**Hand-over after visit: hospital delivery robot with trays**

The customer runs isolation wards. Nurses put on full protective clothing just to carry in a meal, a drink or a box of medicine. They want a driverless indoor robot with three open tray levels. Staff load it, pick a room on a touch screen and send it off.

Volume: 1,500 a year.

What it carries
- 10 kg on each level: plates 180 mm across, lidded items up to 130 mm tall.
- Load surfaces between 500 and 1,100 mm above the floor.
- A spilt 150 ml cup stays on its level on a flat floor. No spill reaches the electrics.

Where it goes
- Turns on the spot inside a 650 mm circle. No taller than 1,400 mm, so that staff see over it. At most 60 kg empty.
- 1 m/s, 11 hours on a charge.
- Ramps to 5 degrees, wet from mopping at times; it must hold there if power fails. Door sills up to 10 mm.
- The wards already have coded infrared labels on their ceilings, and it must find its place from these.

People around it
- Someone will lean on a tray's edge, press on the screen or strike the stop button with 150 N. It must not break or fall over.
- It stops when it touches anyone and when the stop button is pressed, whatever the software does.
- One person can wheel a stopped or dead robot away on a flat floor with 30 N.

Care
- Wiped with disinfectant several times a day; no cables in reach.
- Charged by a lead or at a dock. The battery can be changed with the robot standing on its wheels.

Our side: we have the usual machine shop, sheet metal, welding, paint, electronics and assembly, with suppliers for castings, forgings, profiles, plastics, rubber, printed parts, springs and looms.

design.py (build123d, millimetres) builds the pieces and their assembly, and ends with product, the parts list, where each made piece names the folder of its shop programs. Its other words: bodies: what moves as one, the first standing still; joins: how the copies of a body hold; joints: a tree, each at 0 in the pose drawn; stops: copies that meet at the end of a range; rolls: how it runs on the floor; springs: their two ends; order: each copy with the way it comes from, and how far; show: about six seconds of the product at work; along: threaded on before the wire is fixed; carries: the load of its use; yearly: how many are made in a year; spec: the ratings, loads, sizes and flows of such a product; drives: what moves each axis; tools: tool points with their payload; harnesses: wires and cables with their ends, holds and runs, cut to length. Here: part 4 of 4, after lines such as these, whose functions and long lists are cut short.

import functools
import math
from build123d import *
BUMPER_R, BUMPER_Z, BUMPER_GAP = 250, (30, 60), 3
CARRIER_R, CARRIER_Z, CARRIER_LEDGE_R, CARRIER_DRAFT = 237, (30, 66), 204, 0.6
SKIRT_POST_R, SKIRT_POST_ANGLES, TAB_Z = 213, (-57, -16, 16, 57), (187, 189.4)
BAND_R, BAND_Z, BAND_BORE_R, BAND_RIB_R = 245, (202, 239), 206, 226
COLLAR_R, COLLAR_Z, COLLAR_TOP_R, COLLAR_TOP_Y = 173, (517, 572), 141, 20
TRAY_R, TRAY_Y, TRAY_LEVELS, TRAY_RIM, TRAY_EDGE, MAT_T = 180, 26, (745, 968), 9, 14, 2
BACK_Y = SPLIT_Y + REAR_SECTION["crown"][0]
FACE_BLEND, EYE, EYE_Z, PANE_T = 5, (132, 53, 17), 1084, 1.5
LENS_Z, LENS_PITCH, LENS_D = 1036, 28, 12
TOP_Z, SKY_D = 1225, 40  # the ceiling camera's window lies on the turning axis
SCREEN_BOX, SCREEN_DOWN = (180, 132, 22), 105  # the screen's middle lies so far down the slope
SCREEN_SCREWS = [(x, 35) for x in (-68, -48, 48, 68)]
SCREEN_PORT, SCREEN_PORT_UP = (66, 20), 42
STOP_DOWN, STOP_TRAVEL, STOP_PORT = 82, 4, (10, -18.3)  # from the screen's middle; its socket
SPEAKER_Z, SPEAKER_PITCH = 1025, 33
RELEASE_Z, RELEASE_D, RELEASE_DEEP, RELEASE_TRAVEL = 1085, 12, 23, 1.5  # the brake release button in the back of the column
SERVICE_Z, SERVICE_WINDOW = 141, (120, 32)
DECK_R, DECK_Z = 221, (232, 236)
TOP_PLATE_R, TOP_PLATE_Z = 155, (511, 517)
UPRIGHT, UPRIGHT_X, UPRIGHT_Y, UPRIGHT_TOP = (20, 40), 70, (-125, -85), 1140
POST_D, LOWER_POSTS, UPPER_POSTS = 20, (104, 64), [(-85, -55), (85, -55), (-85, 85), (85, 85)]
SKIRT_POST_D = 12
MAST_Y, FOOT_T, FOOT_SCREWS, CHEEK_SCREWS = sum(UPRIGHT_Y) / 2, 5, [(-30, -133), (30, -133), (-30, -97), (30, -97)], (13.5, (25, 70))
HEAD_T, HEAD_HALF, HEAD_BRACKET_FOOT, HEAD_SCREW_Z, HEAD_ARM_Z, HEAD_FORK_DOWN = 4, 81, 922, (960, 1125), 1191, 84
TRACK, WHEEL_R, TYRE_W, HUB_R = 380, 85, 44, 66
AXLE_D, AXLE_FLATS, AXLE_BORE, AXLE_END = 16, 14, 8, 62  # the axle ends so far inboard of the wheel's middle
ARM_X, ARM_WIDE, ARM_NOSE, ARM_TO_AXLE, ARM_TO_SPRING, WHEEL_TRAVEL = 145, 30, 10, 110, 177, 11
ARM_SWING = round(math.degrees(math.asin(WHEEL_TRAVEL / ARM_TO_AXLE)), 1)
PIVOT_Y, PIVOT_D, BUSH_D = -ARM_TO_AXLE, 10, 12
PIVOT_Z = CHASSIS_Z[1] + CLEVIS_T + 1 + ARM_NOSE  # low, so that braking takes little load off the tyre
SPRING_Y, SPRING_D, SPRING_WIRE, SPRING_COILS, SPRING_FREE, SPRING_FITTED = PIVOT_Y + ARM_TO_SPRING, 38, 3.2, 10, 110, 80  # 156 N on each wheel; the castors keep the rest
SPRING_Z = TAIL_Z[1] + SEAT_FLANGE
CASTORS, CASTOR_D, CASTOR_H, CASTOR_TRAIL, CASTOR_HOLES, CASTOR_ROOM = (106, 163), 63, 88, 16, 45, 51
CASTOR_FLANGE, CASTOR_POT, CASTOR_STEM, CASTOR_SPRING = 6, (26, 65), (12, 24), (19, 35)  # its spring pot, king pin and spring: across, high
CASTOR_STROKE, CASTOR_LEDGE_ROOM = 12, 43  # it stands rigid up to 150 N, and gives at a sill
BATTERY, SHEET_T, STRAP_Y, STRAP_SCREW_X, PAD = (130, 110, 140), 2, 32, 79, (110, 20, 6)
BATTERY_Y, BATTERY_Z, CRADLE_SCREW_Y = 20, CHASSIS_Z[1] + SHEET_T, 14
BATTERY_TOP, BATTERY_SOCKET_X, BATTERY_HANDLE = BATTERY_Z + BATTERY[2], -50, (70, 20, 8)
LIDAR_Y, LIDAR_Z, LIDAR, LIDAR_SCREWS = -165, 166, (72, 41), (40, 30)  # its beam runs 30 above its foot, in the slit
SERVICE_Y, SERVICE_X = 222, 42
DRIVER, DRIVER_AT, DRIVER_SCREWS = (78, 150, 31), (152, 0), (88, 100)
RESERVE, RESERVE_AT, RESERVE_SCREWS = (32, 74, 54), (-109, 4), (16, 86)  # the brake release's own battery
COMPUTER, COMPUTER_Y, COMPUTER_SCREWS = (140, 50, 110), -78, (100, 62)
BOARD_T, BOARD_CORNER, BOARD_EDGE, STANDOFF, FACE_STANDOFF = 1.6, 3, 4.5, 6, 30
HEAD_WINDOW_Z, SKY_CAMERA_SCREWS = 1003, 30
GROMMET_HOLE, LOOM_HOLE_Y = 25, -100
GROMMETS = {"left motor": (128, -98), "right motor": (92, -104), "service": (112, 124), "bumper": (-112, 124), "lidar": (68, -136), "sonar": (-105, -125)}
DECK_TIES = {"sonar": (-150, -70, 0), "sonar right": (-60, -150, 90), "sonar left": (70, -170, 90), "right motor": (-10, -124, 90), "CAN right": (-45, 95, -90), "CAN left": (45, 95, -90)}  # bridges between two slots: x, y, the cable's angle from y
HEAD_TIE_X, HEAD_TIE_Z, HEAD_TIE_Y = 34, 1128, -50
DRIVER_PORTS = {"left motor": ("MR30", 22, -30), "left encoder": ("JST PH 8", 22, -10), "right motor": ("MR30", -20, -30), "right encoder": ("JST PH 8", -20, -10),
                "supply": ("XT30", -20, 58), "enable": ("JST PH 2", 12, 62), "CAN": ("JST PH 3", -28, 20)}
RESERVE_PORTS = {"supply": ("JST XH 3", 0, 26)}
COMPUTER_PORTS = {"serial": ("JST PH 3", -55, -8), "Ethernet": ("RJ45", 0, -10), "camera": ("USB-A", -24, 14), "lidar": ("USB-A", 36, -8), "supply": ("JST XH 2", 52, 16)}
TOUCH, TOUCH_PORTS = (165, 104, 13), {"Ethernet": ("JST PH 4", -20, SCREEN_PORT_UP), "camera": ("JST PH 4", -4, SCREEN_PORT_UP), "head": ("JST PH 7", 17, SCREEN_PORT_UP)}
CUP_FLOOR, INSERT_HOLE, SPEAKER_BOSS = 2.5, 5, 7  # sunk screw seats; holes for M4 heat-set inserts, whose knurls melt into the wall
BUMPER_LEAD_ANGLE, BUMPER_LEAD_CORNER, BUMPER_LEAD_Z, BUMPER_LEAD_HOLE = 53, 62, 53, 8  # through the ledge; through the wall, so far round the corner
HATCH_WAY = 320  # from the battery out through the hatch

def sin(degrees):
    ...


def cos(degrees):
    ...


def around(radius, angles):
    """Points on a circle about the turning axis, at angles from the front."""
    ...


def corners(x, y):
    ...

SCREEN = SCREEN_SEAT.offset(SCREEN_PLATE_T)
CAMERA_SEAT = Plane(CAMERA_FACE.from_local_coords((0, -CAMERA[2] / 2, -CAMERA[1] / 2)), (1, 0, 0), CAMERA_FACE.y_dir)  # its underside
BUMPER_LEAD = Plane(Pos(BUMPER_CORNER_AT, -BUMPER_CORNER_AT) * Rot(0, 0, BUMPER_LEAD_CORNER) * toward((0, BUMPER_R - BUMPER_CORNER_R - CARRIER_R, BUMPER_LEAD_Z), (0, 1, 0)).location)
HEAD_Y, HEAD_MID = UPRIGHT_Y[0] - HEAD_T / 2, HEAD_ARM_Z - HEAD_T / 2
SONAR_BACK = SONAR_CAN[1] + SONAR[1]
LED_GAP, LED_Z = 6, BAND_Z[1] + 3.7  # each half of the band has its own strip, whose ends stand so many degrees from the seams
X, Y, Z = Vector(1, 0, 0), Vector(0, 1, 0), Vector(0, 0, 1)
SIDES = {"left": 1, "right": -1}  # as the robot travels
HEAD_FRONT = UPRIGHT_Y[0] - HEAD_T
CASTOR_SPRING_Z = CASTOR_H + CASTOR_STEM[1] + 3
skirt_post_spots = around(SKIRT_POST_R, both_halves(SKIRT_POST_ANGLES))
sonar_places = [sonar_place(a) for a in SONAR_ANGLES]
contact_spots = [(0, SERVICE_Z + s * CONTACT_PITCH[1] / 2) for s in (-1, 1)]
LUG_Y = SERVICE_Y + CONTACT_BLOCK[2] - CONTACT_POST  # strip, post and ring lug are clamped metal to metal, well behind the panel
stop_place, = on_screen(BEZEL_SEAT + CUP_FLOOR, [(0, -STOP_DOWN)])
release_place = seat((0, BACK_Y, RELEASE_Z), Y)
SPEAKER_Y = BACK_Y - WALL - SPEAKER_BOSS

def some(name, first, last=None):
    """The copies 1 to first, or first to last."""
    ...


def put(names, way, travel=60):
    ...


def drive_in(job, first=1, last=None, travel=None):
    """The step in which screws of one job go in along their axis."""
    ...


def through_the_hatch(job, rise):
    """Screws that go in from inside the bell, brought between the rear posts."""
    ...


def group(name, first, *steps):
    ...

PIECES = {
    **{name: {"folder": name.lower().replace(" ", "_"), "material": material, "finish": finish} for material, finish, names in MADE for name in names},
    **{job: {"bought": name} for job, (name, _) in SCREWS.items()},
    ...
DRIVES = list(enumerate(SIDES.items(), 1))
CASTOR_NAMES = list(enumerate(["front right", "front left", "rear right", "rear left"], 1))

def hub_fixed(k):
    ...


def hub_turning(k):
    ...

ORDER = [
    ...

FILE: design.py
    {"put": ["Collar mat-1"], "path": [[0, 0, 10], [0, 300, 0]]},
    *[step for k in (1, 2) for step in (put(f"Tray plate-{k}", Y, 300), group(f"tray {k}", f"Tray-{k}", put(some("Tray insert", 4 * k - 3, 4 * k), -Z, 10)), put(f"@tray {k}", Y, 300))],
    drive_in("Tray screw"), {"put": some("Tray mat", 2), "path": [[0, 0, 10], [0, 350, 0]]},
    {"put": ["Battery-1"], "path": [[0, 0, 258], [0, HATCH_WAY, 0]]},  # through the hatch and down through the deck
    *[step for k in (1, 2) for step in (group(f"strap {k}", f"Battery strap-{k}", put(f"Battery pad-{k}", -Z, 20)),
                                       {"put": [f"@strap {k}"], "turn": {"at": [STRAP_SCREW_X + 13, 0, DECK_Z[0] - 2], "axis": [0, 1, 0], "angle": 50}, "path": [[0, 0, 70], [-30, 0, 0], [0, HATCH_WAY, 0]]})],  # tilted, it passes the rear posts
    *through_the_hatch("Strap screw", 110),
    {"put": ["Hatch seal-1"], "in_place": "wound"}, put("Hatch-1", Y, 120), drive_in("Hatch screw"),
]

# ---------------------------------------------------------------- wiring


UP_THE_MAST = ["mast low", 122, "mast middle", 122, "mast high"]


def listed(vector):
    return [round(v, 3) for v in vector]


def in_screen(*spot):
    return listed(SCREEN.from_local_coords(spot))


def header(board_name, ref):
    return {"board": f"{board_name} board-1", "ref": ref}


def end(copy, by, at, out, row=X, **more):
    return {"on": copy, "by": by, "at": listed(at), "out": listed(out), "row": listed(row), **more}


def port(unit, name):
    ports, face, way = {"Motor driver": (DRIVER_PORTS, Plane((*DRIVER_AT, DECK_Z[1] + DRIVER[2])), 1),
                        "Reserve battery": (RESERVE_PORTS, Plane((*RESERVE_AT, DECK_Z[1] + RESERVE[2])), 1),
                        "Navigation computer": (COMPUTER_PORTS, Plane((0, COMPUTER_Y, DECK_Z[1] + COMPUTER[2])), 1),
                        "Touch computer": (TOUCH_PORTS, SCREEN.offset(SCREEN_BOX[2] - TOUCH[2]), -1)}[unit]
    kind, x, y = ports[name]
    return end(f"{unit}-1", kind, face.from_local_coords((x, y)), face.z_dir * way)


def tie(copy, at, along=Z):
    return {"tie": copy, "at": listed(at), "along": listed(along)}


def deck_tie(name, z):
    x, y, angle = DECK_TIES[name]
    return tie("Deck-1", (x, y, z), (-sin(angle), cos(angle), 0))


def post_tie(k, side, z, bundle):
    """A tie round an upper post; the bundle lies on the given side of it."""
    return tie(f"Upper post-{k}", Vector(*UPPER_POSTS[k - 1], z) + side * (POST_D + bundle) / 2)


def mast_ties(s, bundle):
    return {name: tie(f"Upright-{1 + (s > 0)}", (s * (UPRIGHT_X - (UPRIGHT[0] + bundle) / 2), MAST_Y, z)) for name, z in zip(UP_THE_MAST[::2], (640, 760, 880))}


def head_ties(s, bundle):
    return {"neck": tie("Head bracket-1", (s * HEAD_TIE_X, UPRIGHT_Y[0] + bundle / 2, HEAD_TIE_Z)),
            "arm": tie("Head bracket-1", (s * HEAD_TIE_X, HEAD_TIE_Y, HEAD_ARM_Z - HEAD_T - bundle / 2), Y)}


def wires(one, other, size, nets, first=1):
    """Pin to pin, from pin first of the one end. nets: (net, colour, amps)."""
    return [[net, f"{one}.{first + k}", f"{other}.{k + 1}", f"{size} {colour}", amps] for k, (net, colour, amps) in enumerate(nets)]


def signals(*nets):
    return [(net, colour, 0.04) for net, colour in zip(nets, ("yellow", "green", "blue", "white", "grey", "brown", "orange"))]


def supply(net, amps):
    return [(net, "red", amps), ("GND", "black", amps)]


def link(name, after, one, other, via, size, nets, cover="sleeve", **holds):
    return {"name": name, "after": after, "ends": {"a": one, "b": other}, "holds": holds, "runs": [{"via": ["a", *via, "b"], "cover": cover}], "wires": wires("a", "b", size, nets)}


def cable(name, after, one, other, via, kind, **holds):
    return {"name": name, "after": after, "ends": {"a": one, "b": other}, "holds": holds, "runs": [["a", *via, "b"]], "cables": [{**kind, "from": "a", "to": "b"}]}


def motor_loom(k, side, s):
    """Both looms rise beside the driver; the right one crosses under the deck."""
    beside = POST_D / 2 + 4
    sensors = supply("+5V", 0.1) + signals("HALL_U", "HALL_V", "HALL_W", "A", "B", "HEAT")
    holds = {"post": tie(f"Lower post-{1 + (s > 0)}", (s * LOWER_POSTS[0] + beside, -LOWER_POSTS[1], 172)),
             "fork": post_tie(2, X.rotate(Axis.Z, 50 - 50 * k), 308 - 10 * k, 8), "rear": {**post_tie(4, X.rotate(Axis.Z, 60 - 30 * k), 305 + 10 * k, 2.8), "along": [0, 0, -1]}}
    across, (hub, rise, phases, encoder, brake) = [], {"left": (140, 165, 110, 135, 195), "right": (145, 185, 80, 115, 205)}[side]
    if s < 0:
        holds["deck"], across = deck_tie("right motor", DECK_Z[0] - 4.2), [135, "deck"]
    return {"name": f"{side.capitalize()} motor", "after": "@deck",
            "ends": {"hub": end(f"Hub axle-{k}", "lead", (s * (TRACK / 2 - AXLE_END), 0, WHEEL_R), X * -s, Y, pitch=0.5),
                     "phases": port("Motor driver", f"{side} motor"), "sensors": port("Motor driver", f"{side} encoder"), "brake": {**header("Power", f"J{7 + k}"), "keyed": "red housing"}},
            "holds": holds,
            "runs": [{"via": ["hub", hub, [s * 96, -18, 112], "post", *across, rise, through(f"{side} motor"), "fork"], "cover": "braid"}, ["fork", phases, "phases"], ["fork", encoder, "sensors"],
                     {"via": ["fork", brake, "rear", 95, "brake"], "cover": "twisted"}],
            "wires": wires("hub", "phases", "AWG18 silicone", [("U", "yellow", 5), ("V", "green", 5), ("W", "blue", 5)]) + wires("hub", "brake", "AWG24 silicone", supply("BRAKE", 0.6), 12),
            "cables": [{"kind": "8x0.08 screened robot cable", "d": 3.8, "from": "hub", "to": "sensors", "cores": [[net, str(n + 3), str(n), colour, amps] for n, (net, colour, amps) in enumerate(sensors, 1)]}]}


def light_lead(k, name, angle):
    """A strip's lead leaves its end toward the seam beside the control board."""
    way = Vector(cos(angle), sin(angle), 0) * (1 if k > 1 else -1)
    return link(f"{name} light lead", f"@{('sonar', 'rear')[k - 1]} band", header("Control", f"J{4 + k}"), end(f"LED strip-{k}", "lead", (*around(BAND_RIB_R + 1.1, [angle])[0], LED_Z), way, Z, pitch=1.5),
                [70, [-215, (-8, 8)[k - 1], 245]], "AWG26", [("+12V", "red", 0.17), ("LIGHT_LOW", "blue", 0.17)], "twisted")


def through(grommet_name):
    return [*GROMMETS[grommet_name], DECK_Z[1]]


def skirt_tie(k, z, bundle, side=-1):
    x, y = skirt_post_spots[k - 1]
    return tie(f"Skirt post-{k}", (x, y + side * (SKIRT_POST_D + bundle) / 2, z))


BUMPER_EXIT = Plane(Rot(0, 0, 180) * BUMPER_LEAD.location)
USB = {"kind": "USB cable", "d": 3.5, "amps": 0.5}
MAST_PLUG = (UPPER_POSTS[0][0] - POST_D / 2 - 6, UPPER_POSTS[0][1], 445)  # behind the hatch, the mast unplugs here and at the computer's Ethernet socket; both plugs pass the loom bush
COLUMN_NETS = supply("+12V", 1.2) + [("COIL", "yellow", 0.1), ("STOP", "green", 0.04), ("STANDBY", "orange", 1.2), ("RELEASE", "brown", 1.2)]

# Rails
#   48 V     battery, 12 Ah, 10 A fuse on the power board             Battery lead, AWG14
#   MOTOR    48 V behind MOSFET and relay, 6.5 A, 13 A for seconds    Driver supply, AWG16
#   SOCKET, DOCK   54.6 V 3 A, each by its own diode to a 4 A fuse    Service loom
#   12 V     two 3 A converters behind the power switch: Computer supply 1.5 A (2.5 A fuse) and the brakes 1.2 A (2 A fuse); Board link 0.45 A and Column lead 1.2 A (2.5 A fuse)
#   RESERVE  12 V 2 Ah of its own, trickle-charged, 2 A fuse          Reserve lead; it only feeds the release button
#   5 V      1 A converters on the control board (sonars) and the head board (face, amplifier); USB from the two computers
#   3.3 V    0.5 A converter on the control board (controller, gyro, CAN)
# Drivers and inputs
#   Hub motors, 5 A a phase, 10 A peak: the two channels of the motor driver, which slows them in service; Left motor, Right motor
#   Spring brakes, 0.6 A each to lift, pulsed down to 1 W to hold: the power board, through a contact of the third stop relay, by the same looms; the driver's bus doesn't reach them
#   Release button: while it is held, and only with the stop relays dropped, RESERVE lifts the brakes and 20 N wheels the robot; Rear loom, Column loom, Column lead
#   Hall sensors, encoders, winding thermistors: the motor driver, by the screened cable of the same looms; commands by CAN link
#   Stop button: one contact feeds the three stop relays (two in MOTOR, one in the brakes) and, by Driver enable, the driver's power stage; the other tells the controller
#   A pressed, cut or unplugged bumper, or a plugged charger, drops the same relays, without the firmware
#   Sonars, bumper, light ring: control board; Sonar loom, Bumper lead and Board link, the two light leads
#   Gyro: control board; on a slope over 2 degrees, and at a mapped sill, the controller keeps to 0.5 m/s
#   Lidar, depth camera: navigation computer, by USB; it reaches the controller by Serial link and the touch computer by Ethernet
#   Ceiling camera: touch computer, by USB; eyes, presence sensor, loudspeaker: head board, by Head link. There is no fan.
HARNESSES = [
    *[motor_loom(k, side, s) for k, (side, s) in DRIVES],
    link("Battery lead", "@strap 2", end("Battery-1", "XT60", (BATTERY_SOCKET_X, BATTERY_Y, BATTERY_TOP), Z), header("Power", "J1"),
         [205, [-52, 30, 270], [-58, 80, 308]], "AWG14 silicone", supply("BAT", 7.5)[::-1]),
    link("Reserve lead", "@deck", {**port("Reserve battery", "supply"), "keyed": "red housing"}, header("Power", "J11"), [125, [-112, 85, 340], "post", 110], "AWG22", supply("RESERVE", 1.2), "twisted",
         post={**post_tie(3, Y, 315, 3.2), "along": [0, 0, -1]}),
    link("Driver supply", "@deck", header("Power", "J2"), port("Motor driver", "supply"), [200, [45, 125, 292], [112, 100, 305]], "AWG16 silicone", supply("MOTOR", 6.5)[::-1], "twisted"),
    link("Driver enable", "@deck", header("Power", "J10"), port("Motor driver", "enable"), [140, [120, 100, 285]], "AWG26", signals("COIL", "COIL_LOW"), "twisted"),
    link("Board link", "@deck", header("Power", "J6"), header("Control", "J1"), [145, [-120, 112, 278]], "AWG24",
         supply("+12V", 0.45) + [("COIL_LOW", "violet", 0.1)] + signals("STOP", "VOLTS", "BUMPER", "MOTOR_VOLTS", "PLUGGED", "DOCKED", "LIFT")),
    link("CAN link", "@deck", header("Control", "J2"), port("Motor driver", "CAN"), [130, [-102, 98, 250], "right", 92, "left", 165, [100, 98, 256]], "AWG26", signals("CAN_H", "CAN_L") + [("GND", "black", 0.04)], "twisted",
         right=deck_tie("CAN right", DECK_Z[1] + 1.5), left=deck_tie("CAN left", DECK_Z[1] + 1.5)),
    link("Serial link", "@deck", header("Control", "J3"), port("Navigation computer", "serial"), [135, [-135, -35, 295], "post", 100, [-78, -82, 378]], "AWG26",
         signals("TX", "RX") + [("GND", "black", 0.04)], "twisted", post=post_tie(1, -X, 340, 3)),
    link("Computer supply", "@deck", header("Power", "J4"), port("Navigation computer", "supply"), [150, "rear", 195, "front", 60], "AWG22", supply("+12V_PC", 1.5), "twisted",
         rear=post_tie(4, X, 355, 3.4), front={**post_tie(2, -X, 400, 3.4), "along": [0, 0, -1]}),
    {"name": "Service loom", "after": "@deck",
     "ends": {"board": header("Power", "J3"),
              "switch": end("Power switch-1", "spade 4.8", (SERVICE_X, SERVICE_Y - 15, SERVICE_Z), -Y, Z, pitch=7),
              "socket": end("Charge socket-1", "solder", (-SERVICE_X, SERVICE_Y - SHEET_T - 12, SERVICE_Z), -Y, pitch=7.6),
              "dock minus": end("Contact post-1", "ring M3", (0, LUG_Y, contact_spots[0][1]), -Z, -Y),  # the nuts are tightened once the lugs are on
              "dock plus": end("Contact post-2", "ring M3", (0, LUG_Y, contact_spots[1][1]), Z, -Y)},
     "holds": {"post": skirt_tie(6, 172, 6), "fork": {"at": [20, 170, 140], "along": [-1, 0, 0]}},
     "runs": [{"via": ["board", 255, [90, 150, 290], through("service"), "post"], "cover": "braid"}, ["post", 90, [60, 165, 140], "switch"], ["post", 115, [60, 160, 125], "fork"],
              ["fork", 90, "socket"], ["fork", 90, [2, 194, 105], "dock minus"], ["fork", 90, [2, 194, 178], "dock plus"]],
     "wires": [*wires("board", "switch", "AWG20", [("SWITCH", "orange", 0.8), ("ON", "brown", 0.8)]), *wires("board", "socket", "AWG20", supply("SOCKET", 3), 3),
               *wires("board", "dock plus", "AWG20", supply("DOCK", 3)[:1], 5), *wires("board", "dock minus", "AWG20", supply("DOCK", 3)[1:], 6)]},
    link("Bumper lead", "@deck", header("Power", "J7"), end("Bumper strip-1", "lead", BUMPER_EXIT.origin, BUMPER_EXIT.z_dir, Z, pitch=1.3),
         [235, [-92, 152, 278], through("bumper"), "post", 128, [*around(SKIRT_POST_R, [180 + BUMPER_LEAD_ANGLE])[0], CARRIER_Z[1]]], "AWG26", signals("BUMPER") + [("GND", "black", 0.04)], "twisted",
         post=skirt_tie(8, 140, 2.8, 1)),
    {"name": "Sonar loom", "after": "@sonar band",
     "ends": {"board": {**header("Control", "J4"), "fitted_in_place": True},
              **{f"sonar {k}": end(f"Sonar-{k}", "JST PH 4", (place * Pos(0, SONAR_BACK, 0)).position, place.y_axis.direction, place.x_axis.direction, keyed="by length") for k, place in enumerate(sonar_places, 1)}},
     "holds": {"top": deck_tie("sonar", DECK_Z[1] + 3), "right": deck_tie("sonar right", DECK_Z[0] - 2.5), "left": deck_tie("sonar left", DECK_Z[0] - 2),
               "fork": {"at": [-103, -135, 216], "along": [0.2, -0.9, -0.3]}},
     "runs": [{"via": ["board", 90, [-152, -30, 268], "top", 115, [-122, -112, 258], through("sonar"), "fork"], "cover": "braid"},
              ["fork", 60, "sonar 1"], ["fork", 55, "right", 115, [-5, -190, 224], "sonar 2"], ["right", 135, "left", 85, "sonar 3"]],
     "wires": [wire for k in (1, 2, 3) for wire in wires("board", f"sonar {k}", "AWG28", [("+5V", "red", 0.02), *signals(f"TRIGGER{k}", f"ECHO{k}"), ("GND", "black", 0.02)], 4 * k - 3)]},
    light_lead(1, "Front", LED_GAP - 90), light_lead(2, "Rear", -LED_GAP - 90),
    cable("Lidar lead", "@deck", end("Lidar-1", "lead", (LIDAR[0] / 2 * cos(30), LIDAR_Y + LIDAR[0] / 2 * sin(30), LIDAR_Z + 7), (cos(30), sin(30), 0), Z), port("Navigation computer", "lidar"),
          [195, through("lidar"), "low", 56, "high", 125, [60, -78, 415]], USB, low=post_tie(2, -Y, 310, 3.6), high=post_tie(2, -Y, 365, 3.6)),
    cable("Depth camera lead", "@top plate", end("Depth camera-1", "USB-C", CAMERA_SEAT.origin, -CAMERA_SEAT.z_dir), port("Navigation computer", "camera"), [135], USB),
    link("Column lead", "@deck", header("Power", "J5"), {**end("Upper post-1", "Micro-Fit 2x3", MAST_PLUG, -Z), "mates": "Column loom.a"}, [115, "rear", 180, "front", 32], "AWG22", COLUMN_NETS, "braid",
         rear=post_tie(3, -X, 335, 5.6), front=post_tie(1, -X, 405, 5.6)),
    link("Column loom", "@mast", end("Upper post-1", "Micro-Fit 2x3", MAST_PLUG, Z), header("Head", "J1"),
         [290, [-5, LOOM_HOLE_Y, TOP_PLATE_Z[1]], *UP_THE_MAST, 78], "AWG22", COLUMN_NETS, "braid", **mast_ties(-1, 5.6)),
    cable("Ethernet", "@mast", port("Navigation computer", "Ethernet"), port("Touch computer", "Ethernet"),
          [300, [4, LOOM_HOLE_Y, TOP_PLATE_Z[1]], *UP_THE_MAST, 254, [48, -112, 1000], "neck", 105, "arm", 175, [55, 20, 1178]],
          {"kind": "2x2x0.14 screened data cable", "d": 4, "cores": [["TD+", "1", "1", "white", 0.04], ["TD-", "2", "2", "orange", 0.04], ["RD+", "3", "3", "yellow", 0.04], ["RD-", "6", "4", "green", 0.04]]},
          **mast_ties(1, 4.2), **head_ties(1, 4.2)),
    link("Head link", "@head frame", header("Head", "J2"), port("Touch computer", "head"), [156, [-26, HEAD_Y, HEAD_WINDOW_Z], [-28, -114, 1040], "neck", 105, "arm", 175, [-55, 20, 1178]], "AWG24",
         supply("+12V", 0.85) + signals("EYE_TX", "EYE_RX", "AUDIO", "AUDIO_GND", "PRESENT"), "braid", **head_ties(-1, 5.4)),
    link("Face lead", "@head frame", header("Head", "J3"), end("Face sensor-1", "JST PH 5", (0, HEAD_FRONT - FACE_STANDOFF, LENS_Z), Y), [65], "AWG28", supply("+5V", 0.05) + signals("BEAM1", "BEAM2", "BEAM3"), "twisted"),
    link("Eye lead", "@head frame", header("Head", "J4"), end("Eye display-1", "JST PH 4", (0, HEAD_FRONT - FACE_STANDOFF, EYE_Z), Y), [115, [12, -137, 1045]], "AWG26",
         supply("+5V", 0.3) + signals("EYE_TX", "EYE_RX"), "twisted"),
    {"name": "Rear loom", "after": "@rear shell",
     "ends": {"board": header("Head", "J5"), "speaker": end("Loudspeaker-1", "solder", (0, SPEAKER_Y - 9.75, SPEAKER_Z - 17.2), -Y, pitch=6),
              "release": end("Release button body-1", "solder", (0, BACK_Y - RELEASE_DEEP, RELEASE_Z), -Y, pitch=5, after="Release button nut-1"),
              "stop": end("Stop button contacts-1", "JST PH 4", (stop_place * Pos(0, *STOP_PORT)).position, SCREEN.y_dir, keyed="red housing")},
     "holds": {"fork": {"at": [21, -122, 1005], "along": [0, 0.8, 0.6]}, **head_ties(0, 3.4),
               "housing": {"by": "tape", "on": "Screen housing-1", "at": in_screen(5, 18, CUP_FLOOR + 1.3), "along": listed(-SCREEN.y_dir)}},
     "runs": [["board", 32, "fork", 45, "speaker"], ["fork", 100, [24, -108, 1050], "release"],
              {"via": ["fork", 135, [14, -116, 1060], "neck", 105, "arm", 172, [0, 30, 1176], in_screen(5, SCREEN_PORT_UP - 2, -4), "housing", 120, in_screen(30, -38, 6), "stop"], "cover": "twisted"}],
     "wires": [*wires("board", "speaker", "AWG26", [("VOICE+", "white", 0.4), ("VOICE-", "grey", 0.4)]),
               *wires("board", "stop", "AWG26", [("+12V", "red", 0.1), ("GND", "black", 0.04), ("STOP", "green", 0.04), ("COIL", "yellow", 0.1)], 3),  # the relays' contact takes the outer pins
               *wires("board", "release", "AWG24", COLUMN_NETS[4:], 7)]},
    link("Ceiling camera lead", "@head frame", end("Ceiling camera-1", "JST PH 4", (0, 20, HEAD_ARM_Z + 8), Y, keyed="black housing"), {**port("Touch computer", "camera"), "keyed": "black housing"}, [100, [22, 52, 1176]], "AWG28",
         [("+5V", "red", 0.4), ("D-", "white", 0.04), ("D+", "green", 0.04), ("GND", "black", 0.4)], "twisted"),
]


TRIP = 700
SHOW = [
    {"light": True, "seconds": 0.5},
    {"move": {"roll": TRIP / 2, **{f"{side} suspension": ARM_SWING for side in SIDES}}, "seconds": 1.2},
    {"move": {"roll": TRIP, **{f"{side} suspension": 0 for side in SIDES}}, "seconds": 1.2},
    {"light": True, "seconds": 0.6},
    {"move": {"roll": TRIP - 100, **{f"{name} swivel.turn": 180 for _, name in CASTOR_NAMES}}, "seconds": 0.8},
    {"move": {"roll": 0}, "seconds": 1.6},
    {"move": {"stop button": STOP_TRAVEL}, "seconds": 0.3},
]

product = {
    "name": "Hospital delivery robot with trays",
    "yearly": 1500,
    "pieces": PIECES,
    "bodies": {
        "frame": ["Chassis plate-1"],
        **{f"{side} arm": [f"Swing arm-{k}", f"Axle cap-{k}", f"Spring seat-{k}", *some("Pivot bush", 2 * k - 1, 2 * k), *some("Axle screw", 4 * k - 3, 4 * k), *hub_fixed(k)] for k, (side, _) in DRIVES},
        **{f"{side} wheel": hub_turning(k) for k, (side, _) in DRIVES},
        **{f"{name} fork": [f"Castor fork-{k}"] for k, name in CASTOR_NAMES},
        **{f"{name} castor": [f"Castor wheel-{k}"] for k, name in CASTOR_NAMES},
        "stop button": ["Stop button head-1"],
        "release button": ["Release button head-1"],
    },
    "joins": [
        *[[f"Pivot bush-{k}", f"Swing arm-{(k + 1) // 2}", "press"] for k in range(1, 5)],
        *[join for k in (1, 2) for join in ([f"Spring seat-{k}", f"Swing arm-{k}", "press"], [f"Stop rubber-{k}", "Chassis plate-1", "glue"], [f"Stop rubber-{k + 2}", f"Spring cap-{k}", "glue"],
                                           [f"Battery pad-{k}", f"Battery strap-{k}", "glue"], [f"Red insert-{k}", "Front skirt-1", "glue"], ["Bumper strip-1", f"Bumper carrier-{k}", "glue"],
                                           [f"Tray mat-{k}", f"Tray-{k}", "rests"])],
        *[[name, "Chassis plate-1", "press"] for name in some("Clevis dowel", 4)],
        *[[name, "Screen plate-1", "press"] for name in some("Screen dowel", 2)],
        *[[name, "Collar-1", "press"] for name in some("Collar insert", 4)],  # knurled and melted in
        *[[name, "Deck-1", "snap"] for name in some("Deck bush", len(GROMMETS))],
        *[[name, "Column front-1", "press"] for name in some("Shell insert", 8)],  # knurled and melted in
        *[[f"Tray insert-{k}", f"Tray-{(k + 3) // 4}", "press"] for k in range(1, 9)],  # knurled and melted in
        *[[name, "Head bracket-1", "press"] for name in some("Clinch nut", len(SCREEN_SCREWS))],
        ["Loom bush-1", "Top plate-1", "snap"], ["Power switch-1", "Service panel-1", "snap"],
        ["Glass gasket-1", "Screen bezel-1", "glue"], ["Glass gasket-1", "Touch computer-1", "glue"], ["Rim gasket-1", "Screen bezel-1", "glue"],
        ["Sensor window-1", "Bell-1", "glue"], ["Eye window-1", "Column front-1", "glue"], ["Top window-1", "Head cap-1", "glue"],
        *[[f"{name}-{k}", band, "glue"] for k, band in enumerate(("Sonar band-1", "Rear band-1"), 1) for name in ("LED strip", "Light ring")],
        *[[name, "Screen housing-1", "glue"] for name in some("Screen pad", 2)],
        *[[name, "Head bracket-1", "weld"] for name in some("Head rib", 2)],  # TIG stitches in a jig that holds the fork to 0.3, on the side away from the uprights
        ["Hatch seal-1", "Bell-1", "glue"], ["Collar mat-1", "Collar-1", "rests"],
    ],
    "joints": [
        *[{"name": f"{side} suspension", "type": "hinge", "on": "frame", "moves": f"{side} arm", "at": [s * ARM_X, PIVOT_Y, PIVOT_Z], "axis": [1, 0, 0], "range": [-ARM_SWING, ARM_SWING]} for side, s in SIDES.items()],
        *[{"name": f"{side} wheel", "type": "hinge", "on": f"{side} arm", "moves": f"{side} wheel", "at": [s * TRACK / 2, 0, WHEEL_R], "axis": [1, 0, 0]} for side, s in SIDES.items()],
        *[joint for (_, name), (x, y) in zip(CASTOR_NAMES, corners(*CASTORS)) for joint in (
            {"name": f"{name} swivel", "type": "turn-slide", "on": "frame", "moves": f"{name} fork", "at": [x, y, CASTOR_H], "axis": [0, 0, 1], "range": {"slide": [0, CASTOR_STROKE]}},
            {"name": f"{name} castor", "type": "hinge", "on": f"{name} fork", "moves": f"{name} castor", "at": [x, y + CASTOR_TRAIL, CASTOR_D / 2], "axis": [1, 0, 0]})],
        {"name": "stop button", "type": "slide", "on": "frame", "moves": "stop button", "at": listed((stop_place * Pos(0, 0, 5)).position), "axis": listed(-SCREEN.z_dir), "range": [0, STOP_TRAVEL]},
        {"name": "release button", "type": "slide", "on": "frame", "moves": "release button", "at": listed(release_place.position), "axis": [0, -1, 0], "range": [0, RELEASE_TRAVEL]},
    ],
    "stops": [stop for k, (side, _) in DRIVES for stop in ({"joint": f"{side} suspension", "at": -ARM_SWING, "between": [f"Swing arm-{k}", f"Stop rubber-{k}"]},
                                                            {"joint": f"{side} suspension", "at": ARM_SWING, "between": [f"Spring seat-{k}", f"Stop rubber-{k + 2}"]})],
    "springs": [{"copy": f"Suspension spring-{k}", "from": ["frame", [s * ARM_X, SPRING_Y, SPRING_Z + SPRING_FITTED]], "to": [f"{side} arm", [s * ARM_X, SPRING_Y, SPRING_Z]]} for k, (side, s) in DRIVES]
    + [{"copy": f"Castor spring-{k}", "from": ["frame", [x, y, CASTOR_SPRING_Z + CASTOR_SPRING[1]]], "to": [f"{name} fork", [x, y, CASTOR_SPRING_Z]]} for (k, name), (x, y) in zip(CASTOR_NAMES, corners(*CASTORS))],
    "drives": [{"joint": f"{side} wheel", "by": [f"Hub stator-{k}", f"Hub magnets-{k}"], "rated": 6, "peak": 12, "speed": 720, "brake": True} for k, (side, _) in DRIVES],
    "rolls": {"along": [0, -1, 0], "wheels": [[f"{side} wheel", f"Tyre-{k}"] for k, (side, _) in DRIVES] + [[f"{name} castor", f"Castor wheel-{k}"] for k, name in CASTOR_NAMES]},
    "tools": [{"on": "Collar-1", "at": [0, 45, COLLAR_Z[1]], "payload_kg": 10}, *[{"on": f"Tray-{k}", "at": [0, 55, z], "payload_kg": 10} for k, z in enumerate(TRAY_LEVELS, 1)]],
    "carries": [{"on": [name], "newtons": 100} for name in ("Collar-1", "Tray-1", "Tray-2")],
    "order": ORDER,
    "harnesses": HARNESSES,
    "show": SHOW,
    "spec": {"size": [2 * BUMPER_R, 2 * BUMPER_R, TOP_Z], "grams": 50000, "volts": 48, "watts": 50, "run_hours": 11,
             "loads": [{"on": "Tray-2", "newtons": 150, "way": [0, 0, -1], "at": [0, TRAY_Y + TRAY_R - 15, TRAY_LEVELS[1]]},  # a hand leans on a tray, or on the screen
                       {"on": "Screen housing-1", "newtons": 150, "way": listed(-SCREEN.z_dir), "at": listed(SCREEN.origin)},
                       {"on": "Screen housing-1", "newtons": 150, "way": listed(-SCREEN.z_dir), "at": in_screen(0, -STOP_DOWN)}]},  # a palm strikes the stop button
}
